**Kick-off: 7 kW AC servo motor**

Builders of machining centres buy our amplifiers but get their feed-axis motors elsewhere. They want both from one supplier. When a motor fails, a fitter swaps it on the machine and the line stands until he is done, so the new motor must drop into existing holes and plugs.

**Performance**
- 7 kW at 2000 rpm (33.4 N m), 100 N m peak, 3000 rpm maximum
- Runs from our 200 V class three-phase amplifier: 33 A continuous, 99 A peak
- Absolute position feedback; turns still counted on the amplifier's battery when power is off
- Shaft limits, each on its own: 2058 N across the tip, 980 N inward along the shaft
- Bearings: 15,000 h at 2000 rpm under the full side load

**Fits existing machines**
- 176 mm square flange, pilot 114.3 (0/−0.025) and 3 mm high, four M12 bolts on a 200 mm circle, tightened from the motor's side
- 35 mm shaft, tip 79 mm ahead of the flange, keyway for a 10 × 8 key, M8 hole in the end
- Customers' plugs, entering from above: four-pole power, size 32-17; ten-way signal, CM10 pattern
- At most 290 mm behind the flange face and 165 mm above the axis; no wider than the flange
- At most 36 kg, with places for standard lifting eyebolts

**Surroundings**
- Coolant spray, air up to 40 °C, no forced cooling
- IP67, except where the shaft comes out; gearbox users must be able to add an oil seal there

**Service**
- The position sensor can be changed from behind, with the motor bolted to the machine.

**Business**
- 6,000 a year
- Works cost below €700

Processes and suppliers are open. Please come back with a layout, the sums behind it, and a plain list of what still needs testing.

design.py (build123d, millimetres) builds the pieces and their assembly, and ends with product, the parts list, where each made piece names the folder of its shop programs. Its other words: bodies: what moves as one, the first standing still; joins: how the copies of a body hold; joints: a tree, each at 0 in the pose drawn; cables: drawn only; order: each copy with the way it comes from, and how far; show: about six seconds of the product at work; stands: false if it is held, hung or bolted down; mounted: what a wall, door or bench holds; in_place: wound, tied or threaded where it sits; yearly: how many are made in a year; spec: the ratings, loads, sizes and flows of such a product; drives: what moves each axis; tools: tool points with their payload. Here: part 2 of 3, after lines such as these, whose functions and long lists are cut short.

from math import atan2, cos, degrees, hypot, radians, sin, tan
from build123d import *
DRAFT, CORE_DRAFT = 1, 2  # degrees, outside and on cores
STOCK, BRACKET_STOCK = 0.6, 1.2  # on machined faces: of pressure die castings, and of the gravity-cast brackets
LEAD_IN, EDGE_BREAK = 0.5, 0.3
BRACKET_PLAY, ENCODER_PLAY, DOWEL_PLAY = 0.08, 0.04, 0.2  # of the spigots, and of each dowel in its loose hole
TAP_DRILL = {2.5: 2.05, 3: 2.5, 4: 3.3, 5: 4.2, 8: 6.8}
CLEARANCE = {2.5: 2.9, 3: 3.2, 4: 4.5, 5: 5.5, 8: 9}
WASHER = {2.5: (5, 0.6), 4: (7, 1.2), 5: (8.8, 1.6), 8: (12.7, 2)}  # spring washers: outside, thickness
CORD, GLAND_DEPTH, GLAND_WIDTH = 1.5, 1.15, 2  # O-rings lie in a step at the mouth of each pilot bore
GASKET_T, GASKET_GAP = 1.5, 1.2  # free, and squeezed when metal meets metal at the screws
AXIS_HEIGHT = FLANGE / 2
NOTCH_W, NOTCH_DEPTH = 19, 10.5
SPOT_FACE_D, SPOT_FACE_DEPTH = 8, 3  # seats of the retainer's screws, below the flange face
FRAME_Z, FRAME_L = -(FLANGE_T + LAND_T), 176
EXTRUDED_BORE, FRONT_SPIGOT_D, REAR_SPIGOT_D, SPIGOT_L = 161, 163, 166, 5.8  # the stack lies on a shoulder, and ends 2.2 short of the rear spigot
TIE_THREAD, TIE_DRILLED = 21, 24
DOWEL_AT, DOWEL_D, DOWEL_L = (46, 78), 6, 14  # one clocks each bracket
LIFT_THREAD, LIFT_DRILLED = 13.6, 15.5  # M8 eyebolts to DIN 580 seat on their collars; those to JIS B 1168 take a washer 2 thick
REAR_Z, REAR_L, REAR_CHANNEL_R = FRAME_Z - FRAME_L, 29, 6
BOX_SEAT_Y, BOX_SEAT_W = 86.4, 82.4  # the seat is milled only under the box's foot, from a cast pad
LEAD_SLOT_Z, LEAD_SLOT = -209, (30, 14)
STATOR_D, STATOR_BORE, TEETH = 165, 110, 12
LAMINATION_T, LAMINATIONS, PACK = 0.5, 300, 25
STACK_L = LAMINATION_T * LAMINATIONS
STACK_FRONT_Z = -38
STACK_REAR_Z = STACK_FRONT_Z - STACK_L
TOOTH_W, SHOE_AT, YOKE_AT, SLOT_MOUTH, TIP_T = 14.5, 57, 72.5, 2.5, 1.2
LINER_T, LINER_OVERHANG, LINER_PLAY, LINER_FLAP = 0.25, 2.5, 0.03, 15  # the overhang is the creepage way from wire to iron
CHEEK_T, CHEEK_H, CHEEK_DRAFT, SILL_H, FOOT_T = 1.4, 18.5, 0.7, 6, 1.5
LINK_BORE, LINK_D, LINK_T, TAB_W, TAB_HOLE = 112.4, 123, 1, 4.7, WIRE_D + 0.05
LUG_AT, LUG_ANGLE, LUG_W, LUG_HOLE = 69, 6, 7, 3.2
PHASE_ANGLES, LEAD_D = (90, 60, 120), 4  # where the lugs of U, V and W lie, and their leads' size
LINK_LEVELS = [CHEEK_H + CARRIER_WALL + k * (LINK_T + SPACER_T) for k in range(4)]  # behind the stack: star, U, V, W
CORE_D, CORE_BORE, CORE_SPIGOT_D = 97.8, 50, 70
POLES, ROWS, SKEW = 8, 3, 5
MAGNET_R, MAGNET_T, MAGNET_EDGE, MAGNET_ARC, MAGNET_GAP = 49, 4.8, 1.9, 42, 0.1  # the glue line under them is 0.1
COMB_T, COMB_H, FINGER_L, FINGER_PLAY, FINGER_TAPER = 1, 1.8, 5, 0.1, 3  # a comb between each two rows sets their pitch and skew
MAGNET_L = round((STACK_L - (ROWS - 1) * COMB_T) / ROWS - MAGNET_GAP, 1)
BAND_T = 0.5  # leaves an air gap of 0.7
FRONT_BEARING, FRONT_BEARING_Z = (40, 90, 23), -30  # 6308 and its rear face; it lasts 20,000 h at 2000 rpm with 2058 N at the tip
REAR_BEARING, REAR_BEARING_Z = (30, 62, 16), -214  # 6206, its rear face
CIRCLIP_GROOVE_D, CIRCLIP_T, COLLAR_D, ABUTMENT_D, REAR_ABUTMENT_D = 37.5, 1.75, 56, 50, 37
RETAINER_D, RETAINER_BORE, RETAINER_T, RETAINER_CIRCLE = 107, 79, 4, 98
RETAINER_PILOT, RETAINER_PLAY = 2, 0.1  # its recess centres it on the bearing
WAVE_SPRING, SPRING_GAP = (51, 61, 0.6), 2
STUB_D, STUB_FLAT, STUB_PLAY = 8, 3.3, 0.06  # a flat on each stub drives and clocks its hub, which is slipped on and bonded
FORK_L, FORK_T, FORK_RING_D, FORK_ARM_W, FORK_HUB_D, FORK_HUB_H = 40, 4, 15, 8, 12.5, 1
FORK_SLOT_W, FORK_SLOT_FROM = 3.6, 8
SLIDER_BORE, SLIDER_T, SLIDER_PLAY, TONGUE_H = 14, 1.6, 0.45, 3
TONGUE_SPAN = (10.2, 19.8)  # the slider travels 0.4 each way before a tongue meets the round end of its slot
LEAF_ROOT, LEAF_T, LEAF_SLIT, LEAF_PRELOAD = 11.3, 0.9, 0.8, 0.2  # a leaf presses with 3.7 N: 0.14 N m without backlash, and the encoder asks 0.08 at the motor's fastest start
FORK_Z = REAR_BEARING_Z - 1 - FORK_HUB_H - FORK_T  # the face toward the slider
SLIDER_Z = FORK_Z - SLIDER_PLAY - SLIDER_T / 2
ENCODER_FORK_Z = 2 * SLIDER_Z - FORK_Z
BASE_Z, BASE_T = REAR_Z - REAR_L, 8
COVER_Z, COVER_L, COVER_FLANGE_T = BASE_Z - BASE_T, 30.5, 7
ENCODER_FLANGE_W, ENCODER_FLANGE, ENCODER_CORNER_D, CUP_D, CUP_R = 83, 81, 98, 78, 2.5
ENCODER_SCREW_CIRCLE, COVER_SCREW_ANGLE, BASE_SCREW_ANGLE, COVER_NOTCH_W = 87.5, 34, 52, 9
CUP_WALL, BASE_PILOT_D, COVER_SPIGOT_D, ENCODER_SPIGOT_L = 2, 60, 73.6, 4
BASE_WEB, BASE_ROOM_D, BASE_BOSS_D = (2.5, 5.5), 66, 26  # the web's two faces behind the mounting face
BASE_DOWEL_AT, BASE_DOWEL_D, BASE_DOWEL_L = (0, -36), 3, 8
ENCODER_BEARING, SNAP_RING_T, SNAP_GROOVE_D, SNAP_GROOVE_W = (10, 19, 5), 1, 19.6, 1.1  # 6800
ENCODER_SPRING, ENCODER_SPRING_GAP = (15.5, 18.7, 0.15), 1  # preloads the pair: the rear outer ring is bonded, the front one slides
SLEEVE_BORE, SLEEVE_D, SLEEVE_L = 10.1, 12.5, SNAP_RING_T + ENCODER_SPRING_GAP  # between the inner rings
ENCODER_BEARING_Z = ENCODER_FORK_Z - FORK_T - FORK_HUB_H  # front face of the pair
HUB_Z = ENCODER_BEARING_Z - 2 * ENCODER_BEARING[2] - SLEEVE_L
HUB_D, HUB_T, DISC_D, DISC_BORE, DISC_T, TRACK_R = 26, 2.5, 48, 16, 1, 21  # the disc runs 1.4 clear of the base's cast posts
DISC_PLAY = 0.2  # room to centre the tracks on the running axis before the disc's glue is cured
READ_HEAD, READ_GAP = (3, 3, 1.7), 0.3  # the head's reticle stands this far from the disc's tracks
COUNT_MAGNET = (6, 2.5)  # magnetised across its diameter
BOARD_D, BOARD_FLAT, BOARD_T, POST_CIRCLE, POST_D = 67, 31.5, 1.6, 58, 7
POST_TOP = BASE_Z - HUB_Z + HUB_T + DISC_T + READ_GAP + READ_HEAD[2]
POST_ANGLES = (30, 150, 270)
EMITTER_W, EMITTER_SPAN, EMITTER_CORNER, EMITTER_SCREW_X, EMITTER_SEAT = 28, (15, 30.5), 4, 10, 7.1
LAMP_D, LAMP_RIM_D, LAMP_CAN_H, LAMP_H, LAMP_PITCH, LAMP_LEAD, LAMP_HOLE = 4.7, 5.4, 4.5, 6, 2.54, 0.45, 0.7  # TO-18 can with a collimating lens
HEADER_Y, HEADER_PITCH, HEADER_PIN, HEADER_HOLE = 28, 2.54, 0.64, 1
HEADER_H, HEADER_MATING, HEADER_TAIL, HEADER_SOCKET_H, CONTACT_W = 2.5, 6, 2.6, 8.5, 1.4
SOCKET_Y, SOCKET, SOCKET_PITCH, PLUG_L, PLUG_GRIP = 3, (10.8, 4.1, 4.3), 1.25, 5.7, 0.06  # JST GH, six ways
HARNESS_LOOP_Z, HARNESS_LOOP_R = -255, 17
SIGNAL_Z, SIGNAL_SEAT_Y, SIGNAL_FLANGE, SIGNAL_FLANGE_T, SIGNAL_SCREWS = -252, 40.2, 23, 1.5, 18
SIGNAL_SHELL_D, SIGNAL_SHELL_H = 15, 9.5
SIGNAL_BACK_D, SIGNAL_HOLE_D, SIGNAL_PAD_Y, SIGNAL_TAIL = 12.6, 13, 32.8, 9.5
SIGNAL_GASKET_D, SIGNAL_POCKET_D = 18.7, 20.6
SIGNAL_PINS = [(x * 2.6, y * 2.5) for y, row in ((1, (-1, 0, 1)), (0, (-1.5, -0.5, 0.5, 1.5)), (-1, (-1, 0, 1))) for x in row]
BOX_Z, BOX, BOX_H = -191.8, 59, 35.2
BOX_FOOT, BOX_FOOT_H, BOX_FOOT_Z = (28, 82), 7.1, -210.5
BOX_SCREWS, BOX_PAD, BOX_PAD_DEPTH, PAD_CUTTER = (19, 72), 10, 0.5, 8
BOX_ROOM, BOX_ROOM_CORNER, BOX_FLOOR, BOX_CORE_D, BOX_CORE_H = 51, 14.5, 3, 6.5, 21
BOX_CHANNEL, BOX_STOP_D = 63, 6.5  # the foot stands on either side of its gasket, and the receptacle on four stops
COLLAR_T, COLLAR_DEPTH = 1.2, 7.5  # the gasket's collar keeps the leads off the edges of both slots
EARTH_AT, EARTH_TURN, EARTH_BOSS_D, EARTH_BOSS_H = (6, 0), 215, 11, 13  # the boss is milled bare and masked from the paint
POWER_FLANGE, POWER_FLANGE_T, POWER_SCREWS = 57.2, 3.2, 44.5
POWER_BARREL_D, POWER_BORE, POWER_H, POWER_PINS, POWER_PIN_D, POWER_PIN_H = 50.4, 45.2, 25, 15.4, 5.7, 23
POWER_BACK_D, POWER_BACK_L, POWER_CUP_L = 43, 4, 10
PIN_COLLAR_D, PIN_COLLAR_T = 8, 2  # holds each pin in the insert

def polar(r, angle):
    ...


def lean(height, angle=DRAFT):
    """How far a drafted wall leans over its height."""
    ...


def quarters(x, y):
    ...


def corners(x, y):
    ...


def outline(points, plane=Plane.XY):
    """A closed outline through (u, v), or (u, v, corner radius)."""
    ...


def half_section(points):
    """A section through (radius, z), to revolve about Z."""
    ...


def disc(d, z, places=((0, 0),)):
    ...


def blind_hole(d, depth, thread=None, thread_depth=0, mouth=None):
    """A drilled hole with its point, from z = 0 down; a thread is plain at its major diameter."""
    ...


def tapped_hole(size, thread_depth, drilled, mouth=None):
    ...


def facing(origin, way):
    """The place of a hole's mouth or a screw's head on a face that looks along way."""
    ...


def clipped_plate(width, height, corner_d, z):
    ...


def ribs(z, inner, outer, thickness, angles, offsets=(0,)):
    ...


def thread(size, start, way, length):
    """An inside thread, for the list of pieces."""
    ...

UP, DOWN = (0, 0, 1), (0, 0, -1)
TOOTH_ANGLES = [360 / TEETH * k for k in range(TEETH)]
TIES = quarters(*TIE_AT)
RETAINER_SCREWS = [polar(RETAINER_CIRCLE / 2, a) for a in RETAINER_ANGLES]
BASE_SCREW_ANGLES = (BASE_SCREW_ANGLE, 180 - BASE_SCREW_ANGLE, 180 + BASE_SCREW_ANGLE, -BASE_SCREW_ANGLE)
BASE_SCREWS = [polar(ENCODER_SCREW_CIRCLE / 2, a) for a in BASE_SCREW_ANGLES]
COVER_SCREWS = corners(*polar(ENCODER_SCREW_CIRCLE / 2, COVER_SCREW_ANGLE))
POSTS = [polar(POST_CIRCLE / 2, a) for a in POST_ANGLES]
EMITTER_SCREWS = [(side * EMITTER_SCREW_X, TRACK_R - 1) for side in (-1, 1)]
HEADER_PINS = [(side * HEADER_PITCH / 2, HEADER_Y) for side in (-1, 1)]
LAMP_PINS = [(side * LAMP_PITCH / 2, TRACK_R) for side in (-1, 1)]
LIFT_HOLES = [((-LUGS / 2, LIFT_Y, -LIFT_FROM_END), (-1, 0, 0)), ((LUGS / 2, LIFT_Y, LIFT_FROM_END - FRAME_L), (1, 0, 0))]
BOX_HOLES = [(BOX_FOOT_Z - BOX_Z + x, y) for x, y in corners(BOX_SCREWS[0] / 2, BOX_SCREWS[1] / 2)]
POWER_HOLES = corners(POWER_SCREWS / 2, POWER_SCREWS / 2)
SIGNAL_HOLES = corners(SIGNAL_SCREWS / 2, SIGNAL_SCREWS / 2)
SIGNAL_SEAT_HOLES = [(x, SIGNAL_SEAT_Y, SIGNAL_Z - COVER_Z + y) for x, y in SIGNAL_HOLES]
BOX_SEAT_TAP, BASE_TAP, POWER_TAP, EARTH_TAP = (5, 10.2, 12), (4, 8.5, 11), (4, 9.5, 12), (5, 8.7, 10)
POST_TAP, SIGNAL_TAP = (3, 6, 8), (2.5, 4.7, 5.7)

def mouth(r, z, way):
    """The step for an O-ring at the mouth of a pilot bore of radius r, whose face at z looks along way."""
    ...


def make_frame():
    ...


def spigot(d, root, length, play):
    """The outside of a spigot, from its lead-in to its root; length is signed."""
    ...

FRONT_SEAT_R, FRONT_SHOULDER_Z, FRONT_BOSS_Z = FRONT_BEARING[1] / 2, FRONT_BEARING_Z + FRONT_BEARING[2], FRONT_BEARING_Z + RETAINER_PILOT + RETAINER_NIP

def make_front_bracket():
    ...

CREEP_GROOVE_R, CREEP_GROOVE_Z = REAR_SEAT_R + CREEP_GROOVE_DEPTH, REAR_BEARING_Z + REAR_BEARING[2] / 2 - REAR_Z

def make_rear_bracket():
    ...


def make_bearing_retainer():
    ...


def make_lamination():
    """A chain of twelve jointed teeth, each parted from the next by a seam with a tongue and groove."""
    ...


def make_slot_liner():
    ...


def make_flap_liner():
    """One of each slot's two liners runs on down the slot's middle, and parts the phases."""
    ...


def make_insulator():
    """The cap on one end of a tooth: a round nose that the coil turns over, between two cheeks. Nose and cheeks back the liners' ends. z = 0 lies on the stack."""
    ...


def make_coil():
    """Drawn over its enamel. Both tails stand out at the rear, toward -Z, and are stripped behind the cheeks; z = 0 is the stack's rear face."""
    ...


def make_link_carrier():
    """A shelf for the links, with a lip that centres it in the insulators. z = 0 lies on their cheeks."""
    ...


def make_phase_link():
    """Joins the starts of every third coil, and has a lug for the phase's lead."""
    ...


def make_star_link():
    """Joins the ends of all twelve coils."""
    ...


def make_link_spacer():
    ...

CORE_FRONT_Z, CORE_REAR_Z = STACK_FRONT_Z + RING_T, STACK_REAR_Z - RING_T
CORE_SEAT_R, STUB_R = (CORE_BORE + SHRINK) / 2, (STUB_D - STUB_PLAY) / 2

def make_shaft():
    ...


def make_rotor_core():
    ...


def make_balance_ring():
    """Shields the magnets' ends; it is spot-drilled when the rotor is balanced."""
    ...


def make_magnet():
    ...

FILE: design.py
def make_magnet_comb():
    """A ring with fingers on both faces, which stand in the gaps of two rows of magnets; z = 0 is its rear face."""
    bore, width = CORE_D / 2 + FINGER_PLAY, radians(360 / POLES - MAGNET_ARC) * MAGNET_R - FINGER_PLAY
    with BuildPart() as comb:
        revolve(half_section([(bore, 0), (bore + COMB_H, 0), (bore + COMB_H, COMB_T), (bore, COMB_T)]), Axis.Z)
        for z, way in ((0, -1), (COMB_T, 1)):
            with BuildSketch(Plane.XY.offset(z)):
                with PolarLocations(bore + COMB_H / 2, POLES, 180 / POLES + way * SKEW / 2):
                    Rectangle(COMB_H - 0.1, width)
            extrude(amount=way * FINGER_L, taper=FINGER_TAPER)
    return comb.part


def tube(bore, outside, length):
    with BuildPart() as part:
        Cylinder(outside / 2, length, align=(Align.CENTER, Align.CENTER, Align.MIN))
        Hole(bore / 2)
    return part.part


def make_magnet_band():
    return tube(2 * (MAGNET_R + MAGNET_T), 2 * (MAGNET_R + MAGNET_T + BAND_T), STACK_L)


# ---- Coupling
def fork_outline(full=False):
    """Two slotted arms, or a full disc with the same slots."""
    with BuildSketch() as sketch:
        Circle((FORK_L if full else FORK_RING_D) / 2)
        if not full:
            Rectangle(FORK_L, FORK_ARM_W)
        with PolarLocations(FORK_SLOT_FROM + FORK_L / 2, 2):
            SlotOverall(FORK_L, FORK_SLOT_W, mode=Mode.SUBTRACT)
        if not full:
            fillet([v for v in sketch.vertices() if abs(v.Y) > FORK_ARM_W / 2 - 0.01], 1)
    return sketch.sketch


def stub_hole():
    with BuildSketch() as sketch:
        Circle(STUB_D / 2)
        with Locations((-STUB_FLAT, 0)):
            Rectangle(STUB_D, STUB_D, align=(Align.MAX, Align.CENTER), mode=Mode.SUBTRACT)
    return sketch.sketch


def coupling_hub(full):
    """z = 0 faces the slider."""
    with BuildPart() as hub:
        extrude(fork_outline(full), FORK_T)
        extrude(disc(FORK_HUB_D, FORK_T), FORK_HUB_H)
        extrude(stub_hole(), FORK_T + FORK_HUB_H, mode=Mode.SUBTRACT)
        with Locations((0, 0, FORK_T + FORK_HUB_H)):
            Cone(STUB_FLAT - 0.2, STUB_D / 2 + LEAD_IN, 0.8, align=(Align.CENTER, Align.CENTER, Align.MAX), mode=Mode.SUBTRACT)
    return hub.part


def make_coupling_fork():
    """On the motor's shaft; its slots lie in line with the keyway."""
    return coupling_hub(False)


def make_coupling_disc():
    """On the encoder's shaft. It is a full disc, so that the encoder seats only when the slider's tongues are in its slots."""
    return coupling_hub(True)


def make_coupling_slider():
    """Each tongue is a post that lies on one flank of the fork's slot, and a leaf whose bead springs against the other."""
    (start, end), flank, rim = TONGUE_SPAN, FORK_SLOT_W / 2, FORK_L / 2
    leaf, bead, top = flank - 0.3, flank + LEAF_PRELOAD, SLIDER_T / 2 + TONGUE_H
    post = leaf - LEAF_T - LEAF_SLIT
    tongue = outline([(start, -flank), (end, -flank), (end, bead), (end - 1.2, bead), (end - 2, leaf), (start, leaf)])
    slit = outline([(LEAF_ROOT, post, 0.3), (rim + 1, post), (rim + 1, leaf - LEAF_T), (LEAF_ROOT, leaf - LEAF_T, 0.3)])
    relief = outline([(LEAF_ROOT, leaf, 0.3), (end - 2, leaf), (end - 1.2, bead), (end, bead), (end, post), (rim + 1, post), (rim + 1, bead + LEAF_SLIT), (LEAF_ROOT, bead + LEAF_SLIT, 0.3)])
    lead_in = outline([(-flank, 0), (bead, 0), (bead, top - 1), (leaf - 0.1, top), (0.4 - flank, top), (-flank, top - 0.8)], Plane.YZ)
    with BuildPart() as one:
        extrude(tongue, top)
        extrude(lead_in, rim, mode=Mode.INTERSECT)
    with BuildPart() as slider:
        Cylinder(rim, SLIDER_T)
        Hole(SLIDER_BORE / 2)
        with Locations(Rot(0, 0, 0), Rot(0, 0, 180), Rot(0, 0, 90) * Rot(180, 0, 0), Rot(0, 0, 270) * Rot(180, 0, 0)):
            add(one.part)
            for cut in (slit, relief):
                add(extrude(cut, top, both=True, mode=Mode.PRIVATE), mode=Mode.SUBTRACT)
    return slider.part


# ---- Encoder
ENCODER_SEAT_R, ENCODER_BOSS_END = ENCODER_BEARING[1] / 2 + 0.012, HUB_Z - BASE_Z
BASE_PILOT = spigot(BASE_PILOT_D, 0, ENCODER_SPIGOT_L - 0.2, ENCODER_PLAY)
BASE_SPIGOT = spigot(COVER_SPIGOT_D, -BASE_T, -ENCODER_SPIGOT_L, ENCODER_PLAY)
BASE_SEAT = [(ENCODER_SEAT_R + LEAD_IN, -BASE_WEB[0]), (ENCODER_SEAT_R, -BASE_WEB[0] - LEAD_IN), (ENCODER_SEAT_R, ENCODER_BOSS_END)]
SNAP_RING_Z = HUB_Z + ENCODER_BEARING[2]


def encoder_base_casting():
    front, back = -BASE_WEB[0], -BASE_WEB[1]
    pilot, pilot_end = BASE_PILOT_D / 2 + STOCK, BASE_PILOT[0][1] + STOCK
    outside, rim, seat = COVER_SPIGOT_D / 2 + STOCK, BASE_SPIGOT[0][1] - STOCK, ENCODER_SEAT_R - STOCK
    with BuildPart() as casting:
        extrude(clipped_plate(ENCODER_FLANGE_W + 0.3, ENCODER_FLANGE + 0.3, ENCODER_CORNER_D + 0.3, STOCK), -BASE_T - 2 * STOCK, taper=DRAFT)
        Cylinder(BASE_ROOM_D / 2 + 1, 4 * BASE_T, mode=Mode.SUBTRACT)
        revolve(half_section([
            (seat - 0.3, front - 1), (seat - 0.2, front), (pilot - 4.6, front, 1), (pilot - 4.1, pilot_end), (pilot - 0.1, pilot_end), (pilot + 0.1, STOCK),
            (outside + 0.1, STOCK), (outside + 0.1, -BASE_T - STOCK), (outside - 0.1, rim), (BASE_ROOM_D / 2 + 0.4, rim), (BASE_ROOM_D / 2, back, 1),
            (BASE_BOSS_D / 2 + 0.5, back, 1), (BASE_BOSS_D / 2, ENCODER_BOSS_END), (seat + 0.2, ENCODER_BOSS_END)]), Axis.Z)
        extrude(disc(POST_D + 1, back + 0.5, POSTS), -POST_TOP - STOCK - back - 0.5, taper=CORE_DRAFT)
        extrude(ribs(back + 0.5, POST_CIRCLE / 2, BASE_ROOM_D / 2 + 1.5, POST_D, POST_ANGLES), rim + STOCK + 0.3 - back - 0.5, taper=CORE_DRAFT)
        extrude(disc(6.4, back + 0.5, EMITTER_SCREWS), -EMITTER_SEAT - back - 0.5, taper=2 * CORE_DRAFT)
    return casting.part


def make_encoder_base():
    with BuildPart() as base:
        add(encoder_base_casting())
        far, inner = ENCODER_CORNER_D, BASE_PILOT_D / 2 - 10
        revolve(half_section([(0, 10), (far, 10), (far, 0), *BASE_PILOT[::-1], (inner, BASE_PILOT[0][1]), (inner, -BASE_WEB[0]), *BASE_SEAT, (0, ENCODER_BOSS_END)]), Axis.Z, mode=Mode.SUBTRACT)
        rim = BASE_SPIGOT[0]
        revolve(half_section([(far, -BASE_T), *BASE_SPIGOT[::-1], (BASE_ROOM_D / 2 + 0.2, rim[1]), (BASE_ROOM_D / 2 + 0.2, -POST_TOP), (0, -POST_TOP), (0, -30), (far, -30)]), Axis.Z, mode=Mode.SUBTRACT)
        extrude(disc(SNAP_GROOVE_D, SNAP_RING_Z - BASE_Z), SNAP_GROOVE_W, mode=Mode.SUBTRACT)
        extrude(disc(CLEARANCE[4], 0, BASE_SCREWS), -BASE_T, mode=Mode.SUBTRACT)
        extrude(disc(4, 0, COVER_SCREWS), -BASE_T, mode=Mode.SUBTRACT)
        with Locations((*BASE_DOWEL_AT, 0)):
            add(blind_hole(BASE_DOWEL_D + DOWEL_PLAY, BASE_DOWEL_L / 2 + 0.5), mode=Mode.SUBTRACT)
        with Locations(*[facing((*p, -POST_TOP), DOWN) for p in POSTS]):
            add(tapped_hole(*POST_TAP), mode=Mode.SUBTRACT)
        extrude(disc(2.5, 0, EMITTER_SCREWS), -EMITTER_SEAT, mode=Mode.SUBTRACT)
    return base.part


ENCODER_JOURNAL_R, HUB_END = ENCODER_BEARING[0] / 2 + 0.003, -HUB_T - DISC_T - 0.5
DISC_SPIGOT_R, STUB_SHOULDER = (DISC_BORE - DISC_PLAY) / 2, ENCODER_BEARING_Z - HUB_Z - 0.2
ENCODER_SHAFT_FRONT = [(STUB_R - 0.4, ENCODER_FORK_Z - HUB_Z), (STUB_R, ENCODER_FORK_Z - HUB_Z - 0.7), (STUB_R, STUB_SHOULDER),
                       (ENCODER_JOURNAL_R - 0.3, STUB_SHOULDER), (ENCODER_JOURNAL_R, STUB_SHOULDER - 0.5), (ENCODER_JOURNAL_R, 0),
                       (FORK_HUB_D / 2, 0), (FORK_HUB_D / 2, -1), (HUB_D / 2 - 0.3, -1), (HUB_D / 2, -1.3), (HUB_D / 2, -HUB_T)]
ENCODER_SHAFT_REAR = [(DISC_SPIGOT_R - 0.3, HUB_END), (DISC_SPIGOT_R, HUB_END + 0.3), (DISC_SPIGOT_R, -HUB_T), (HUB_D / 2, -HUB_T)]


def make_encoder_shaft():
    with BuildPart() as shaft:
        revolve(half_section([(0, ENCODER_FORK_Z - HUB_Z), *ENCODER_SHAFT_FRONT, *ENCODER_SHAFT_REAR[-2::-1], (0, HUB_END)]), Axis.Z)
        extrude(disc(COUNT_MAGNET[0] + 0.1, HUB_END), COUNT_MAGNET[1], mode=Mode.SUBTRACT)
        with Locations((0, STUB_FLAT - STUB_PLAY / 2, STUB_SHOULDER)):
            Box(STUB_D, STUB_D, STUB_D, align=(Align.CENTER, Align.MIN, Align.MIN), mode=Mode.SUBTRACT)
    return shaft.part


def make_bearing_sleeve():
    return tube(SLEEVE_BORE, SLEEVE_D, SLEEVE_L)


def make_code_disc():
    return tube(DISC_BORE, DISC_D, DISC_T)


def make_encoder_board():
    """The read head is on the underside, over the disc's tracks, and so is the connector to the emitter's board; all else is on top."""
    with BuildPart() as board:
        with BuildSketch():
            Circle(BOARD_D / 2)
            with Locations((0, BOARD_FLAT)):
                Rectangle(BOARD_D, BOARD_D, align=(Align.CENTER, Align.MIN), mode=Mode.SUBTRACT)
        extrude(amount=BOARD_T)
        extrude(disc(CLEARANCE[3], 0, POSTS), BOARD_T, mode=Mode.SUBTRACT)
        extrude(disc(HEADER_HOLE, 0, HEADER_PINS), BOARD_T, mode=Mode.SUBTRACT)
    return board.part


EMITTER_OUTLINE = [(-EMITTER_W / 2, EMITTER_SPAN[0]), (EMITTER_W / 2, EMITTER_SPAN[0]), (EMITTER_W / 2, EMITTER_SPAN[1] - EMITTER_CORNER), (EMITTER_W / 2 - 2 * EMITTER_CORNER, EMITTER_SPAN[1]),
                   (2 * EMITTER_CORNER - EMITTER_W / 2, EMITTER_SPAN[1]), (-EMITTER_W / 2, EMITTER_SPAN[1] - EMITTER_CORNER)]


def make_emitter_board():
    """Carries the emitter that shines through the disc."""
    with BuildPart() as board:
        extrude(outline(EMITTER_OUTLINE), BOARD_T)
        extrude(disc(2.7, 0, EMITTER_SCREWS), BOARD_T, mode=Mode.SUBTRACT)
        extrude(disc(LAMP_HOLE, 0, LAMP_PINS), BOARD_T, mode=Mode.SUBTRACT)
        extrude(disc(HEADER_HOLE, 0, HEADER_PINS), BOARD_T, mode=Mode.SUBTRACT)
    return board.part


STANDING = (Align.CENTER, Align.CENTER, Align.MIN)


def make_emitter():
    """An infrared diode in a can, whose lens makes its light parallel."""
    r, lens = LAMP_D / 2, LAMP_D / 2 - 0.35
    with BuildPart() as emitter:
        revolve(half_section([(0, 0), (LAMP_RIM_D / 2, 0), (LAMP_RIM_D / 2, 0.3), (r, 0.3), (r, LAMP_CAN_H), (lens, LAMP_CAN_H), (lens, LAMP_H, LAMP_H - LAMP_CAN_H - 0.1), (0, LAMP_H)]), Axis.Z)
        extrude(disc(LAMP_LEAD, 0, [(x, 0) for x, _ in LAMP_PINS]), -BOARD_T - 0.6)
    return emitter.part


def make_read_head():
    """A photodiode array under a glass reticle."""
    with BuildPart() as head:
        Box(*READ_HEAD, align=STANDING)
    return head.part


def header_body(height, cavity):
    with BuildPart() as body:
        Box(2 * HEADER_PITCH, HEADER_PITCH, height, align=STANDING)
        with GridLocations(HEADER_PITCH, 0, 2, 1):
            Box(cavity, cavity, height, align=STANDING, mode=Mode.SUBTRACT)
    return body.part


def make_header_pin():
    with BuildPart() as pin:
        with Locations((0, 0, -HEADER_TAIL)):
            Box(HEADER_PIN, HEADER_PIN, HEADER_TAIL + HEADER_H + HEADER_MATING, align=STANDING)
    return pin.part


def make_socket_contact():
    with BuildPart() as contact:
        Box(CONTACT_W, CONTACT_W, HEADER_SOCKET_H, align=STANDING)
        with Locations((0, 0, -HEADER_TAIL)):
            Box(HEADER_PIN, HEADER_PIN, HEADER_TAIL, align=STANDING)
        with Locations((0, 0, HEADER_SOCKET_H - HEADER_MATING - 0.5)):
            Box(HEADER_PIN, HEADER_PIN, HEADER_SOCKET_H, align=STANDING, mode=Mode.SUBTRACT)
    return contact.part


def make_board_socket():
    width, depth, height = SOCKET
    with BuildPart() as socket:
        Box(width, depth, height, align=(Align.CENTER, Align.CENTER, Align.MIN))
        with Locations((0, 0.5, height / 2)):
            Box(width - 1.6, depth - 1, height - 1.6, mode=Mode.SUBTRACT)
        with Locations((2.5, 0.5, height - 0.6)):
            Box(1, depth - 1, 0.6, mode=Mode.SUBTRACT)  # the key's groove
    return socket.part


def make_harness_plug():
    width, depth, height = SOCKET
    with BuildPart() as plug:
        with Locations((0, 1 - depth / 2, height / 2)):
            Box(width - 1.6 + PLUG_GRIP, PLUG_L, height - 1.6, align=(Align.CENTER, Align.MIN, Align.CENTER))
        with Locations((2.5, 1 - depth / 2, height - 0.7)):
            Box(0.8, PLUG_L, 0.6, align=(Align.CENTER, Align.MIN, Align.CENTER))  # the key
    return plug.part


COVER_BORE = [*mouth(COVER_SPIGOT_D / 2, 0, 1), (COVER_SPIGOT_D / 2, -ENCODER_SPIGOT_L - 0.5)]


def encoder_cover_casting():
    cup, room, floor = CUP_D / 2, COVER_SPIGOT_D / 2 - 0.3, CUP_WALL - COVER_L
    with BuildPart() as casting:
        extrude(clipped_plate(ENCODER_FLANGE_W, ENCODER_FLANGE, ENCODER_CORNER_D, STOCK), -COVER_FLANGE_T - STOCK, taper=DRAFT)
        # Notches over the heads of the base's screws
        with BuildSketch(Plane.XY.offset(STOCK)) as notches:
            with Locations(*[Rot(0, 0, a) * Pos(ENCODER_SCREW_CIRCLE / 2 + 5.3, 0) for a in BASE_SCREW_ANGLES]):
                SlotCenterToCenter(10, COVER_NOTCH_W - 0.6)
        extrude(notches.sketch, -COVER_FLANGE_T - STOCK, taper=-DRAFT, mode=Mode.SUBTRACT)
        revolve(half_section([(0, -COVER_FLANGE_T), (cup, -COVER_FLANGE_T), (cup - lean(COVER_L - COVER_FLANGE_T), -COVER_L, CUP_R), (0, -COVER_L)]), Axis.Z)
        # The boss of the signal receptacle
        with BuildSketch(Plane.XY.offset(STOCK)) as boss:
            with Locations((0, SIGNAL_PAD_Y)):
                Rectangle(SIGNAL_FLANGE + 1.2, SIGNAL_SEAT_Y + 0.9 - SIGNAL_PAD_Y, align=(Align.CENTER, Align.MIN))
        extrude(boss.sketch, -STOCK - COVER_L, taper=DRAFT)
        with BuildPart(mode=Mode.SUBTRACT):
            revolve(half_section([(0, STOCK), (room, STOCK), (room - lean(STOCK - floor, 1.3), floor, 1), (0, floor)]), Axis.Z)
            with BuildSketch(Plane.XY.offset(floor)) as pad:
                with Locations((0, SIGNAL_PAD_Y + 4.5)):
                    Rectangle(SIGNAL_FLANGE + 2, 10)
            extrude(pad.sketch, -floor - ENCODER_SPIGOT_L - 1.5, taper=1.3, mode=Mode.SUBTRACT)
    return casting.part


def make_encoder_cover():
    with BuildPart() as cover:
        add(encoder_cover_casting())
        revolve(half_section([(0, 5), (CUP_D, 5), (CUP_D, 0), *COVER_BORE, (0, COVER_BORE[-1][1])]), Axis.Z, mode=Mode.SUBTRACT)
        extrude(disc(CLEARANCE[4], 0, COVER_SCREWS), -COVER_FLANGE_T, mode=Mode.SUBTRACT)
        with Locations((0, SIGNAL_SEAT_Y + 2, 0)):
            Box(CUP_D, 4, 4 * COVER_L, mode=Mode.SUBTRACT)
        with Locations(facing((0, SIGNAL_SEAT_Y, SIGNAL_Z - COVER_Z), (0, 1, 0))):
            CounterBoreHole(SIGNAL_HOLE_D / 2, SIGNAL_POCKET_D / 2, GASKET_GAP, 10)
        with Locations(*[facing(p, (0, 1, 0)) for p in SIGNAL_SEAT_HOLES]):
            add(tapped_hole(*SIGNAL_TAP), mode=Mode.SUBTRACT)
    return cover.part


def make_signal_gasket():
    return tube(SIGNAL_BACK_D, SIGNAL_GASKET_D, GASKET_T)


def make_signal_shell():
    r, top = SIGNAL_SHELL_D / 2, SIGNAL_SHELL_H
    with BuildPart() as shell:
        with BuildSketch():
            RectangleRounded(SIGNAL_FLANGE, SIGNAL_FLANGE, 2)
        extrude(amount=SIGNAL_FLANGE_T)
        revolve(half_section([(0, -5), (SIGNAL_BACK_D / 2, -5), (SIGNAL_BACK_D / 2, 0), (r, 0), (r, 3), (r + 0.7, 3), (r + 0.7, top - 3), (r - 0.2, top - 2), (r - 0.2, top), (0, top)]), Axis.Z)
        with Locations((0, 0, top)):
            CounterBoreHole(5.5, r - 1, top - SIGNAL_FLANGE_T)
        extrude(disc(CLEARANCE[2.5], 0, SIGNAL_HOLES), SIGNAL_FLANGE_T, mode=Mode.SUBTRACT)
        for side in (-1, 1):  # the lead-ins of the plug's catches
            extrude(outline([(-3.5, top), (3.5, top), (0.8, top - 4.5), (0.8, 3), (-0.8, 3), (-0.8, top - 4.5)], Plane.XZ.offset(side * (r - 0.4))), side * 2, mode=Mode.SUBTRACT)
    return shell.part


def make_signal_insert():
    with BuildPart() as insert:
        extrude(disc(11, -6), 6 + SIGNAL_FLANGE_T)
        extrude(disc(0.9, -6, SIGNAL_PINS), 6 + SIGNAL_FLANGE_T, mode=Mode.SUBTRACT)
    return insert.part


def make_signal_pin():
    with BuildPart() as pin:
        revolve(half_section([(0, -SIGNAL_TAIL), (0.45, -SIGNAL_TAIL), (0.45, SIGNAL_SHELL_H - 2.5, 0.4), (0, SIGNAL_SHELL_H - 2.5)]), Axis.Z)
    return pin.part


# ---- Connector box; z = 0 and BOX_H are the faces of its gaskets
BOX_TOP = BOX_H + GASKET_GAP

def connector_box_casting():
    half, corner = BOX_ROOM / 2, BOX_ROOM / 2 - BOX_ROOM_CORNER
    with BuildPart() as casting:
        with BuildSketch(Plane.XY.offset(-STOCK)):
            RectangleRounded(BOX, BOX, 1.5)
        extrude(amount=BOX_H + 2 * STOCK, taper=DRAFT)
        with BuildSketch(Plane.XY.offset(-STOCK)):
            with Locations((BOX_FOOT_Z - BOX_Z, 0)):
                RectangleRounded(*BOX_FOOT, 2)
        extrude(amount=BOX_FOOT_H + STOCK, taper=CORE_DRAFT)
        with BuildSketch(Plane.XY.offset(-STOCK)):
            with Locations((BOX_FOOT_Z - BOX_Z, 0)):
                RectangleRounded(*BOX_FOOT, 2)
                Rectangle(BOX, BOX_CHANNEL - 2 * STOCK, mode=Mode.SUBTRACT)
        extrude(amount=-GASKET_GAP, taper=CORE_DRAFT)
        extrude(disc(BOX_STOP_D + 2 * STOCK, BOX_H + STOCK, POWER_HOLES), GASKET_GAP, taper=CORE_DRAFT)
        room = [p for a, b in zip(quarters(half, corner), quarters(corner, half)) for p in ((*a, 4), (*b, 4))]
        extrude(outline(room, Plane.XY.offset(BOX_H + STOCK)), BOX_FLOOR - BOX_H - STOCK, taper=1.2, mode=Mode.SUBTRACT)
        extrude(disc(BOX_CORE_D, -STOCK, POWER_HOLES), BOX_CORE_H + STOCK, taper=CORE_DRAFT, mode=Mode.SUBTRACT)  # the corners are cored from below
        extrude(disc(EARTH_BOSS_D + 0.6, BOX_FLOOR - 0.5, [EARTH_AT]), EARTH_BOSS_H + STOCK - BOX_FLOOR + 0.5, taper=CORE_DRAFT)
        for size, z, places in ((POWER_TAP[0], BOX_TOP, POWER_HOLES), (EARTH_TAP[0], EARTH_BOSS_H, [EARTH_AT])):  # leads for the drill
            extrude(disc(TAP_DRILL[size] - 0.5, z + STOCK, places), -7.5, taper=CORE_DRAFT, mode=Mode.SUBTRACT)
        with BuildSketch(Plane.XY.offset(-STOCK)):
            with Locations((LEAD_SLOT_Z - BOX_Z, 0)):
                SlotOverall(*LEAD_SLOT, rotation=90)
        extrude(amount=BOX_FLOOR + STOCK, taper=-2 * CORE_DRAFT, mode=Mode.SUBTRACT)
    return casting.part


def make_connector_box():
    with BuildPart() as box:
        add(connector_box_casting())
        with Locations((0, 0, -GASKET_GAP - 2), (0, 0, BOX_TOP + 2)):
            Box(2 * BOX, 2 * BOX, 4, mode=Mode.SUBTRACT)
        with Locations((0, 0, -2)):
            Box(2 * BOX, BOX_CHANNEL, 4, mode=Mode.SUBTRACT)
        with BuildSketch(Plane.XY.offset(BOX_H)):
            Rectangle(2 * BOX, 2 * BOX)
            with Locations(*POWER_HOLES):
                Circle(BOX_STOP_D / 2, mode=Mode.SUBTRACT)
        extrude(amount=GASKET_GAP, mode=Mode.SUBTRACT)
        # Milled seats at the foot's corners
        with BuildSketch(Plane.XY.offset(BOX_FOOT_H - BOX_PAD_DEPTH)):
            with Locations((BOX_FOOT_Z - BOX_Z, 0)), GridLocations(BOX_SCREWS[0] + BOX_PAD, BOX_SCREWS[1] + BOX_PAD, 2, 2):
                RectangleRounded(2 * BOX_PAD, 2 * BOX_PAD, PAD_CUTTER / 2)
        extrude(amount=BOX_PAD_DEPTH, mode=Mode.SUBTRACT)
        extrude(disc(CLEARANCE[5], -GASKET_GAP, BOX_HOLES), GASKET_GAP + BOX_FOOT_H, mode=Mode.SUBTRACT)
        with Locations(*[(*p, BOX_TOP) for p in POWER_HOLES]):
            add(tapped_hole(*POWER_TAP), mode=Mode.SUBTRACT)
        with Locations((*EARTH_AT, EARTH_BOSS_H)):
            Cylinder(EARTH_BOSS_D, STOCK, align=STANDING, mode=Mode.SUBTRACT)
            add(tapped_hole(*EARTH_TAP), mode=Mode.SUBTRACT)
    return box.part


BOX_GASKET = (BOX_FOOT[0] - 1, BOX_CHANNEL - 2)


def make_box_gasket():
    """A gasket with the leads' grommet moulded on; z = 0 lies against the box."""
    with BuildPart() as gasket:
        with BuildSketch():
            RectangleRounded(*BOX_GASKET, 1.5)
        extrude(amount=-GASKET_T)
        for wall, mode in ((0, Mode.ADD), (COLLAR_T, Mode.SUBTRACT)):
            with BuildSketch(Plane.XY.offset(-GASKET_GAP - COLLAR_DEPTH)):
                with Locations((LEAD_SLOT_Z - BOX_FOOT_Z, 0)):
                    SlotOverall(*[size - 2 * wall for size in LEAD_SLOT], rotation=90)
            extrude(amount=GASKET_GAP + COLLAR_DEPTH + BOX_FLOOR + 0.5, mode=mode)
    return gasket.part


def make_power_gasket():
    with BuildPart() as gasket:
        with BuildSketch():
            RectangleRounded(POWER_FLANGE, POWER_FLANGE, 5)
            Circle(POWER_BACK_D / 2 + 0.5, mode=Mode.SUBTRACT)
        extrude(amount=GASKET_T)
        extrude(disc(BOX_STOP_D + 0.1, 0, POWER_HOLES), GASKET_T, mode=Mode.SUBTRACT)
    return gasket.part


# Insert 32-17, looking at the pins: A, B, C and D run clockwise from the key, which lies at +X between D and A
POWER_CONTACTS = dict(zip("DCBA", corners(POWER_PINS / 2, POWER_PINS / 2)))


def make_power_shell():
    """Shell and insert; the barrel has the 2-18 UNS thread of shell size 32."""
    r, bore, pitch, floor = POWER_BARREL_D / 2, POWER_BORE / 2, 25.4 / 18, POWER_FLANGE_T + 1
    crests = [p for k in range(12) for p in ((r - 0.7, POWER_H - 2 - (12 - k) * pitch), (r, POWER_H - 2 - (11.5 - k) * pitch))]
    with BuildPart() as shell:
        with BuildSketch():
            RectangleRounded(POWER_FLANGE, POWER_FLANGE, 5)
        extrude(amount=POWER_FLANGE_T)
        revolve(half_section([(0, -POWER_BACK_L), (POWER_BACK_D / 2, -POWER_BACK_L), (POWER_BACK_D / 2, 0), (r - 0.7, 0), *crests, (r - 0.7, POWER_H - 2), (r - 0.7, POWER_H, 0.6),
                              (bore, POWER_H, 0.4), (bore, floor + 1), (bore - 2.5, floor + 1), (bore - 2.5, floor), (0, floor)]), Axis.Z)
        with Locations((bore - 0.5, 0, floor)):
            Box(2, 1.4, POWER_H - floor - 1.5, align=(Align.CENTER, Align.CENTER, Align.MIN))  # the key
        extrude(disc(POWER_PIN_D + 2.3, floor, POWER_CONTACTS.values()), 2)
        extrude(disc(POWER_PIN_D, -POWER_BACK_L, POWER_CONTACTS.values()), POWER_H, mode=Mode.SUBTRACT)
        extrude(disc(PIN_COLLAR_D, 0, POWER_CONTACTS.values()), PIN_COLLAR_T, mode=Mode.SUBTRACT)
        extrude(disc(CLEARANCE[4], 0, POWER_HOLES), POWER_FLANGE_T, mode=Mode.SUBTRACT)
    return shell.part


def make_power_pin():
    r = POWER_PIN_D / 2
    with BuildPart() as pin:
        revolve(half_section([(0, 4 - POWER_CUP_L), (r - 0.7, 4 - POWER_CUP_L), (r - 0.7, -POWER_CUP_L), (r, -POWER_CUP_L), (r, POWER_PIN_H, r - 0.4), (0, POWER_PIN_H)]), Axis.Z)
        extrude(disc(PIN_COLLAR_D, 0), PIN_COLLAR_T)
    return pin.part


def make_earth_terminal():
    with BuildPart() as terminal:
        with BuildSketch():
            Circle(4.75)
            Rectangle(9, 4.6, align=(Align.MIN, Align.CENTER))
            Circle(2.65, mode=Mode.SUBTRACT)
        extrude(amount=1)
        with Locations(facing((10.5, 0, 2.8), (1, 0, 0))):
            Cylinder(2.8, 6)
            Cylinder(1.8, 6, mode=Mode.SUBTRACT)
    return terminal.part


# ---- Standard parts
def socket_screw(d, length):
    """ISO 4762"""
    head, key, tip = {4: 7, 5: 8.5, 8: 13}[d] / 2, {4: 3, 5: 4, 8: 6}[d], min(0.12 * d, 0.6)
    with BuildPart() as screw:
        revolve(half_section([(0, -length), (d / 2 - tip, -length), (d / 2, tip - length), (d / 2, 0), (head, 0), (head, 0.9 * d), (head - 0.09 * d, d), (0, d)]), Axis.Z)
        with BuildSketch(Plane.XY.offset(d)):
            RegularPolygon(key / 2, 6, major_radius=False)
        extrude(amount=-0.55 * d, mode=Mode.SUBTRACT)
    return screw.part


def pan_screw(d, length):
    """ISO 7045"""
    head, height = {2.5: (2.5, 2.1), 3: (2.8, 2.4), 4: (4, 3.1), 5: (4.75, 3.7)}[d]
    with BuildPart() as screw:
        revolve(half_section([(0, -length), (0.38 * d, -length), (d / 2, 0.12 * d - length), (d / 2, 0), (head, 0), (head, height, 0.55 * height), (0, height)]), Axis.Z)
        with BuildSketch(Plane.XY.offset(height)):
            Rectangle(d, d / 5)
            Rectangle(d / 5, d)
        extrude(amount=-0.6 * height, mode=Mode.SUBTRACT)
    return screw.part


def split_ring(bore, outside, thickness, gap):
    with BuildPart() as ring:
        add(tube(bore, outside, thickness))
        Box(outside, gap, 2 * thickness, align=(Align.MIN, Align.CENTER, Align.CENTER), mode=Mode.SUBTRACT)
    return ring.part


def spring_washer(d):
    """DIN 7980, pressed flat"""
    return split_ring(d + 0.1, *WASHER[d], 0.3)


def dowel(d, length):
    """ISO 2338"""
    with BuildPart() as pin:
        Cylinder(d / 2, length, align=(Align.CENTER, Align.CENTER, Align.MIN))
        chamfer(pin.edges().filter_by(GeomType.CIRCLE), d / 10)
    return pin.part


def o_ring(bore):
    with BuildPart() as ring:
        Torus((bore + CORD) / 2, CORD / 2)
    return ring.part


def ball_track(bore, outside, width, play=0):
    with BuildPart() as track:
        with Locations((0, 0, width / 2)):
            Torus((bore + outside) / 4, 0.15 * (outside - bore) + play)
    return track.part


def inner_ring(bore, outside, width):
    r, shoulder, edge = bore / 2, bore / 2 + 0.16 * (outside - bore), min(width / 12, 1)
    with BuildPart() as ring:
        revolve(half_section([(r + edge, 0), (shoulder, 0), (shoulder, width), (r + edge, width), (r, width - edge), (r, edge)]), Axis.Z)
        add(ball_track(bore, outside, width, 0.03), mode=Mode.SUBTRACT)
    return ring.part


def outer_ring(bore, outside, width):
    """With the balls and both seals, which lie a little back from the faces."""
    r, lip, shoulder, edge = outside / 2, bore / 2 + 0.16 * (outside - bore) + 0.1, outside / 2 - 0.13 * (outside - bore), min(width / 12, 1)
    side = [(lip, 0.3), (shoulder, 0.3), (shoulder, 0), (r - edge, 0), (r, edge)]
    with BuildPart() as ring:
        revolve(half_section(side + [(x, width - z) for x, z in side[::-1]]), Axis.Z)
        add(ball_track(bore, outside, width))
    return ring.part


def wave_spring(bore, outside, strip, gap, beyond):
    """Gap type, four waves."""
    # Its crests are drawn only a little beyond the room that it has, and not at its free height
    steps, inner, outer = 47, bore / 2, outside / 2
    sections = []
    for k in range(steps):
        angle = 7.5 * (k + 1)
        z = gap / 2 + ((gap - strip) / 2 + beyond) * cos(radians(4 * angle))
        sections.append(Rot(0, 0, angle) * half_section([(inner, z - strip / 2), (outer, z - strip / 2), (outer, z + strip / 2), (inner, z + strip / 2)]))
    with BuildPart() as spring:
        loft(sections, ruled=True)
    return spring.part


def make_wave_spring():
    """It is 4 high when free, and presses with 200 N."""
    return wave_spring(*WAVE_SPRING, SPRING_GAP, 0.15)


def make_encoder_spring():
    """It is 1.7 high when free, and presses with 12 N."""
    return wave_spring(*ENCODER_SPRING, ENCODER_SPRING_GAP, 0.06)


def make_count_magnet():
    with BuildPart() as magnet:
        extrude(disc(COUNT_MAGNET[0], 0), COUNT_MAGNET[1])
        chamfer(magnet.edges().filter_by(GeomType.CIRCLE), 0.15)
    return magnet.part


# ---- Places in the product: the motor's axis runs along +x
MOTOR = Pos(0, 0, AXIS_HEIGHT) * Plane.YZ.location
REVERSED = Rot(0, 180, 0)
BOX_PLACE = Pos(BOX_Z, 0, AXIS_HEIGHT + BOX_SEAT_Y + GASKET_GAP)
POWER_PLACE = BOX_PLACE * Pos(0, 0, BOX_TOP)
SIGNAL_PLACE = Pos(SIGNAL_Z, 0, AXIS_HEIGHT + SIGNAL_SEAT_Y)
EARTH_PLACE = BOX_PLACE * Pos(*EARTH_AT, EARTH_BOSS_H) * Rot(0, 0, EARTH_TURN)


def at(z, place=(0, 0), turn=0):
    return MOTOR * Pos(*place, z) * Rot(0, 0, turn)


BOARD_PLACE = at(BASE_Z - POST_TOP) * REVERSED
EMITTER_PLACE = at(BASE_Z - EMITTER_SEAT) * REVERSED
SOCKET_PLACE = BOARD_PLACE * Pos(0, SOCKET_Y, BOARD_T)
FLAP_LINER_PLACES = [at(STACK_REAR_Z, turn=a) * Pos(SHOE_AT, TOOTH_W / 2, -LINER_OVERHANG) for a in TOOTH_ANGLES]
LINER_PLACES = [at(STACK_FRONT_Z, turn=a) * Rot(180, 0, 0) * Pos(SHOE_AT, TOOTH_W / 2, -LINER_OVERHANG) for a in TOOTH_ANGLES]
INSULATOR_PLACES = [at(STACK_FRONT_Z, turn=a) for a in TOOTH_ANGLES] + [at(STACK_REAR_Z, turn=a) * Rot(180, 0, 0) for a in TOOTH_ANGLES]
ROW_PITCH = (STACK_L + COMB_T) / ROWS
MAGNET_PLACES = [at(STACK_REAR_Z + row * ROW_PITCH + (ROW_PITCH - COMB_T - MAGNET_L) / 2, turn=360 / POLES * pole + SKEW * (row - 1)) for row in range(ROWS) for pole in range(POLES)]
COMB_PLACES = [at(STACK_REAR_Z + row * ROW_PITCH - COMB_T, turn=SKEW * (row - 1.5)) for row in range(1, ROWS)]
# Seats of the spring washers; each screw stands one washer higher
FRONT_SEATS = [at(-NOTCH_DEPTH, p) for p in TIES]
REAR_SEATS = [at(BASE_Z, p) * REVERSED for p in TIES]
BOX_SEATS = [BOX_PLACE * Pos(*p, BOX_FOOT_H - BOX_PAD_DEPTH) for p in BOX_HOLES]
POWER_SEATS = [POWER_PLACE * Pos(*p, POWER_FLANGE_T) for p in POWER_HOLES]
BASE_SEATS = [at(COVER_Z, p) * REVERSED for p in BASE_SCREWS]
COVER_SEATS = [at(COVER_Z - COVER_FLANGE_T, p) * REVERSED for p in COVER_SCREWS]
EARTH_SEATS = [EARTH_PLACE * Pos(0, 0, 1)]
SIGNAL_SEATS = [SIGNAL_PLACE * Pos(*p, SIGNAL_FLANGE_T) for p in SIGNAL_HOLES]


def copies(piece, places):
    return [place * piece for place in places]


def on_washers(seats, d):
    return [seat * Pos(0, 0, WASHER[d][1]) for seat in seats]


if __name__ == "__main__":
    encoder_bearings = [at(ENCODER_BEARING_Z - ENCODER_BEARING[2]), at(HUB_Z)]
    assembly = Compound(children=[
        at(FRAME_Z) * make_frame(),  # Frame-1
        at(0) * make_front_bracket(),  # Front bracket-1
        at(REAR_Z) * make_rear_bracket(),  # Rear bracket-1
        at(FRAME_Z - GLAND_WIDTH / 2) * o_ring(FRONT_SPIGOT_D - 0.4),  # Front O-ring-1
        at(REAR_Z + GLAND_WIDTH / 2) * o_ring(REAR_SPIGOT_D - 0.4),  # Rear O-ring-1
        *copies(dowel(DOWEL_D, DOWEL_L), [at(z - DOWEL_L / 2, DOWEL_AT) for z in (FRAME_Z, REAR_Z)]),  # Bracket dowel
        *copies(spring_washer(8), FRONT_SEATS + REAR_SEATS),  # Spring washer M8
        *copies(socket_screw(8, 30), on_washers(FRONT_SEATS, 8)),  # Front screw
        *copies(socket_screw(8, 50), on_washers(REAR_SEATS, 8)),  # Rear screw
        *copies(make_lamination(), [at(STACK_REAR_Z + k * LAMINATION_T) for k in range(LAMINATIONS)]),  # Lamination
        *copies(make_slot_liner(), LINER_PLACES),  # Slot liner
        *copies(make_flap_liner(), FLAP_LINER_PLACES),  # Flap liner
        *copies(make_insulator(), INSULATOR_PLACES),  # Insulator
        *copies(make_coil(), [at(STACK_REAR_Z, turn=a) for a in TOOTH_ANGLES]),  # Coil
        at(STACK_REAR_Z - CHEEK_H) * make_link_carrier(),  # Link carrier-1
        at(STACK_REAR_Z - LINK_LEVELS[0] - LINK_T) * make_star_link(),  # Star link-1
        *copies(make_link_spacer(), [at(STACK_REAR_Z - level) for level in LINK_LEVELS[1:]]),  # Link spacer
        *copies(make_phase_link(), [at(STACK_REAR_Z - level - LINK_T, turn=a) for level, a in zip(LINK_LEVELS[1:], PHASE_ANGLES)]),  # Phase link
        at(0) * make_shaft(),  # Shaft-1
        at(CORE_FRONT_Z) * make_rotor_core(),  # Rotor core-1
        *copies(make_balance_ring(), [at(STACK_FRONT_Z), at(STACK_REAR_Z) * REVERSED]),  # Balance ring
        *copies(make_magnet(), MAGNET_PLACES),  # Magnet
        *copies(make_magnet_comb(), COMB_PLACES),  # Magnet comb
        at(STACK_REAR_Z) * make_magnet_band(),  # Magnet band-1
        at(FRONT_BEARING_Z) * inner_ring(*FRONT_BEARING),  # Front bearing inner ring-1
        at(FRONT_BEARING_Z) * outer_ring(*FRONT_BEARING),  # Front bearing outer ring-1
        at(FRONT_SHOULDER_Z) * split_ring(CIRCLIP_GROOVE_D, 46, CIRCLIP_T, 4),  # Circlip-1
        at(FRONT_BEARING_Z + RETAINER_PILOT - RETAINER_T) * make_bearing_retainer(),  # Bearing retainer-1
        *copies(socket_screw(4, 30), [at(-SPOT_FACE_DEPTH, p) for p in RETAINER_SCREWS]),  # Retainer screw
        at(REAR_BEARING_Z) * inner_ring(*REAR_BEARING),  # Rear bearing inner ring-1
        at(REAR_BEARING_Z) * outer_ring(*REAR_BEARING),  # Rear bearing outer ring-1
        at(REAR_BEARING_Z - SPRING_GAP) * make_wave_spring(),  # Wave spring-1
        at(REAR_Z + CREEP_GROOVE_Z) * o_ring(REAR_BEARING[1] - 0.2),  # Bearing O-ring-1
        at(FORK_Z) * make_coupling_fork(),  # Coupling fork-1
        at(ENCODER_FORK_Z, turn=90) * REVERSED * make_coupling_disc(),  # Coupling disc-1
        at(SLIDER_Z) * make_coupling_slider(),  # Coupling slider-1
        at(BASE_Z) * make_encoder_base(),  # Encoder base-1
        at(BASE_Z + GLAND_WIDTH / 2) * o_ring(BASE_PILOT_D - 0.4),  # Base O-ring-1
        at(BASE_Z - BASE_DOWEL_L / 2, BASE_DOWEL_AT) * dowel(BASE_DOWEL_D, BASE_DOWEL_L),  # Base dowel-1
        *copies(inner_ring(*ENCODER_BEARING), encoder_bearings),  # Encoder bearing inner ring
        *copies(outer_ring(*ENCODER_BEARING), encoder_bearings),  # Encoder bearing outer ring
        at(SNAP_RING_Z) * split_ring(SNAP_GROOVE_D - 3.4, SNAP_GROOVE_D, SNAP_RING_T, 4),  # Snap ring-1
        at(SNAP_RING_Z) * make_bearing_sleeve(),  # Bearing sleeve-1
        at(SNAP_RING_Z + SNAP_RING_T) * make_encoder_spring(),  # Encoder spring-1
        at(HUB_Z) * make_encoder_shaft(),  # Encoder shaft-1
        at(HUB_Z - HUB_T - DISC_T) * make_code_disc(),  # Code disc-1
        at(HUB_Z + HUB_END) * make_count_magnet(),  # Count magnet-1
        EMITTER_PLACE * make_emitter_board(),  # Emitter board-1
        EMITTER_PLACE * Pos(0, TRACK_R, BOARD_T) * make_emitter(),  # Emitter-1
        *copies(pan_screw(2.5, 6), [EMITTER_PLACE * Pos(*p, BOARD_T) for p in EMITTER_SCREWS]),  # Emitter screw
        EMITTER_PLACE * Pos(0, HEADER_Y, BOARD_T) * header_body(HEADER_H, HEADER_PIN),  # Board header-1
        *copies(make_header_pin(), [EMITTER_PLACE * Pos(*p, BOARD_T) for p in HEADER_PINS]),  # Header pin
        BOARD_PLACE * make_encoder_board(),  # Encoder board-1
        BOARD_PLACE * Pos(0, TRACK_R) * REVERSED * make_read_head(),  # Read head-1
        BOARD_PLACE * Pos(0, HEADER_Y) * REVERSED * header_body(HEADER_SOCKET_H, CONTACT_W),  # Header socket-1
        *copies(make_socket_contact(), [BOARD_PLACE * Pos(*p) * REVERSED for p in HEADER_PINS]),  # Socket contact
        *copies(pan_screw(3, 6), [BOARD_PLACE * Pos(*p, BOARD_T) for p in POSTS]),  # Board screw
        SOCKET_PLACE * make_board_socket(),  # Board socket-1
        SOCKET_PLACE * make_harness_plug(),  # Harness plug-1
        at(COVER_Z) * make_encoder_cover(),  # Encoder cover-1
        at(COVER_Z - GLAND_WIDTH / 2) * o_ring(COVER_SPIGOT_D - 0.4),  # Cover O-ring-1
        SIGNAL_PLACE * Pos(0, 0, -GASKET_T) * make_signal_gasket(),  # Signal gasket-1
        SIGNAL_PLACE * make_signal_shell(),  # Signal shell-1
        SIGNAL_PLACE * make_signal_insert(),  # Signal insert-1
        *copies(make_signal_pin(), [SIGNAL_PLACE * Pos(*p) for p in SIGNAL_PINS]),  # Signal pin
        *copies(spring_washer(2.5), SIGNAL_SEATS),  # Spring washer M2.5
        *copies(pan_screw(2.5, 6), on_washers(SIGNAL_SEATS, 2.5)),  # Signal screw
        BOX_PLACE * Pos(BOX_FOOT_Z - BOX_Z, 0) * make_box_gasket(),  # Box gasket-1
        BOX_PLACE * make_connector_box(),  # Connector box-1
        *copies(spring_washer(5), BOX_SEATS + EARTH_SEATS),  # Spring washer M5
        *copies(socket_screw(5, 18), on_washers(BOX_SEATS, 5)),  # Box screw
        EARTH_PLACE * make_earth_terminal(),  # Earth terminal-1
        POWER_PLACE * Pos(0, 0, -GASKET_T) * make_power_gasket(),  # Power gasket-1
        POWER_PLACE * make_power_shell(),  # Power shell-1
        *copies(make_power_pin(), [POWER_PLACE * Pos(*p) for p in POWER_CONTACTS.values()]),  # Power pin
        *copies(spring_washer(4), POWER_SEATS + BASE_SEATS + COVER_SEATS),  # Spring washer M4
        *copies(socket_screw(4, 12), on_washers(POWER_SEATS, 4)),  # Power screw
        *copies(socket_screw(4, 16), on_washers(BASE_SEATS, 4)),  # Base screw
        *copies(pan_screw(4, 14), on_washers(COVER_SEATS, 4)),  # Cover screw
        *copies(pan_screw(5, 10), on_washers(EARTH_SEATS, 5)),  # Earth screw
    ])


def names(piece, last, first=1):
    return [f"{piece}-{n}" for n in range(first, last + 1)]


def made(folder, material, finish, **more):
    return {"folder": folder, "material": material, "finish": finish, **more}


def bought(name, finish, material=None, **more):
    return {"bought": name, "finish": finish, **({"material": material} if material else {}), **more}


def put(what, way, travel):
    return {"put": [what] if isinstance(what, str) else what, "from": list(way), "travel": travel}


def run(d, colour, *points):
    """A cable through (place, direction), both given in the product."""
    return {"d": d, "finish": f"{colour} plastic", "through": [["stator", list(p), list(way)] for p, way in points]}


def spot(place, x=0, y=0, z=0):
    return tuple(round(v, 2) for v in (place * Pos(x, y, z)).position)


def lug(phase):
    """The end of a lead that lies flat on the back of its lug."""
    return spot(at(STACK_REAR_Z - LINK_LEVELS[phase + 1] - LINK_T - LEAD_D / 2, polar(LUG_AT, PHASE_ANGLES[phase] + LUG_ANGLE)))


def lead(d, colour, start, pin, loop):
    """From its start through a loop, whose places are the box's, into a solder cup of the power receptacle."""
    return run(d, colour, start, *[(spot(BOX_PLACE, *p), way) for p, way in loop], (spot(POWER_PLACE, *POWER_CONTACTS[pin], -POWER_CUP_L), UP))


def harness_wire(way, pin, colour):
    """From the receptacle to the plug, in a loop that is long enough to plug in with the cover off."""
    r, loop, plug = HARNESS_LOOP_R + way * SOCKET_PITCH, at(HARNESS_LOOP_Z), spot(SOCKET_PLACE, SOCKET_PITCH * (2.5 - way), PLUG_L + 1 - SOCKET[1] / 2, SOCKET[2] / 2)
    arch = (plug[0] - 3, (plug[1] - r) / 2, plug[2] + (plug[1] + r) / 2)
    return run(0.9, colour, (spot(SIGNAL_PLACE, *SIGNAL_PINS[pin - 1], -SIGNAL_TAIL), DOWN), (spot(loop, r, 0), DOWN), (spot(loop, 0, -r), (0, -1, 0)), (spot(loop, -r, 0), UP),
               (arch, (0.2, 1, 0)), (plug, DOWN))


FRONT, REAR = (1, 0, 0), (-1, 0, 0)
PAINT, ZINC = "#1d1d20 paint", "zinc steel"
MOTOR_GRADE = "C3 clearance, high-temperature polyurea grease"
LINER, FLAP_LINER = names("Slot liner", TEETH), names("Flap liner", TEETH)
LAMINATION, INSULATOR, COIL, MAGNET = names("Lamination", LAMINATIONS), names("Insulator", 2 * TEETH), names("Coil", TEETH), names("Magnet", POLES * ROWS)
M4_WASHER, M8_WASHER = names("Spring washer M4", 12), names("Spring washer M8", 8)
HARNESS = [(8, "red"), (5, "black"), (4, "blue"), (1, "white"), (2, "orange"), (10, "green")]  # pins of 5 V, 0 V, battery, the serial pair and the shield
PACKS = [LAMINATION[k:k + PACK] for k in range(0, LAMINATIONS, PACK)]

product = {
    "name": "AC servo motor, 7 kW, 176 flange",
    "yearly": 6000,
    "pieces": {
        "Frame": made("frame", "aluminium 6063-T6", "#2b2b30 paint", threads=[
            *[thread(8, (*p, z), way, TIE_THREAD) for p in TIES for z, way in ((0, DOWN), (-FRAME_L, UP))], *[thread(8, p, -Vector(way), LIFT_THREAD) for p, way in LIFT_HOLES]]),
        "Front bracket": made("front_bracket", "aluminium A356", PAINT),  # the solid corners and lugs of both brackets are too thick for pressure die casting
        "Rear bracket": made("rear_bracket", "aluminium A356", PAINT),
        "Bearing retainer": made("bearing_retainer", "structural steel S355", ZINC),
        "Lamination": made("lamination", "electrical steel M400-50A", "steel"),
        "Slot liner": made("slot_liner", "PET", "#f2efe4 plastic"),
        "Flap liner": made("flap_liner", "PET", "#f2efe4 plastic"),
        "Insulator": made("insulator", "PPS-GF40", "#e6d7ae plastic"),
        "Coil": made("coil", "copper", "copper", flexible=True),  # as wire; the varnish sets it hard
        "Link carrier": made("link_carrier", "PPS-GF40", "#e6d7ae plastic"),
        "Star link": made("star_link", "copper", "copper"),
        "Phase link": made("phase_link", "copper", "copper"),
        "Link spacer": made("link_spacer", "PET", "#f2efe4 plastic"),
        "Shaft": made("shaft", "steel C45", "steel"),
        "Rotor core": made("rotor_core", "structural steel S355", "steel"),
        "Balance ring": made("balance_ring", "stainless steel 304", "stainless steel"),
        "Magnet comb": made("magnet_comb", "PPS-GF40", "#3a3026 plastic"),
        "Coupling fork": made("coupling_fork", "sintered steel", "steel"),
        "Coupling disc": made("coupling_disc", "sintered steel", "steel"),
        "Coupling slider": made("coupling_slider", "PPS-GF40", "#3a3026 plastic", flexible=True),  # only its four leaves bend
        "Encoder base": made("encoder_base", "aluminium A380", PAINT),
        "Encoder shaft": made("encoder_shaft", "stainless steel 303", "stainless steel"),
        "Bearing sleeve": made("bearing_sleeve", "stainless steel 303", "stainless steel"),
        "Emitter board": made("emitter_board", "FR4", "green"),
        "Encoder board": made("encoder_board", "FR4", "green"),
        "Encoder cover": made("encoder_cover", "aluminium A380", PAINT),
        "Signal gasket": made("signal_gasket", "rubber FKM", "black rubber"),
        "Connector box": made("connector_box", "aluminium A380", PAINT),
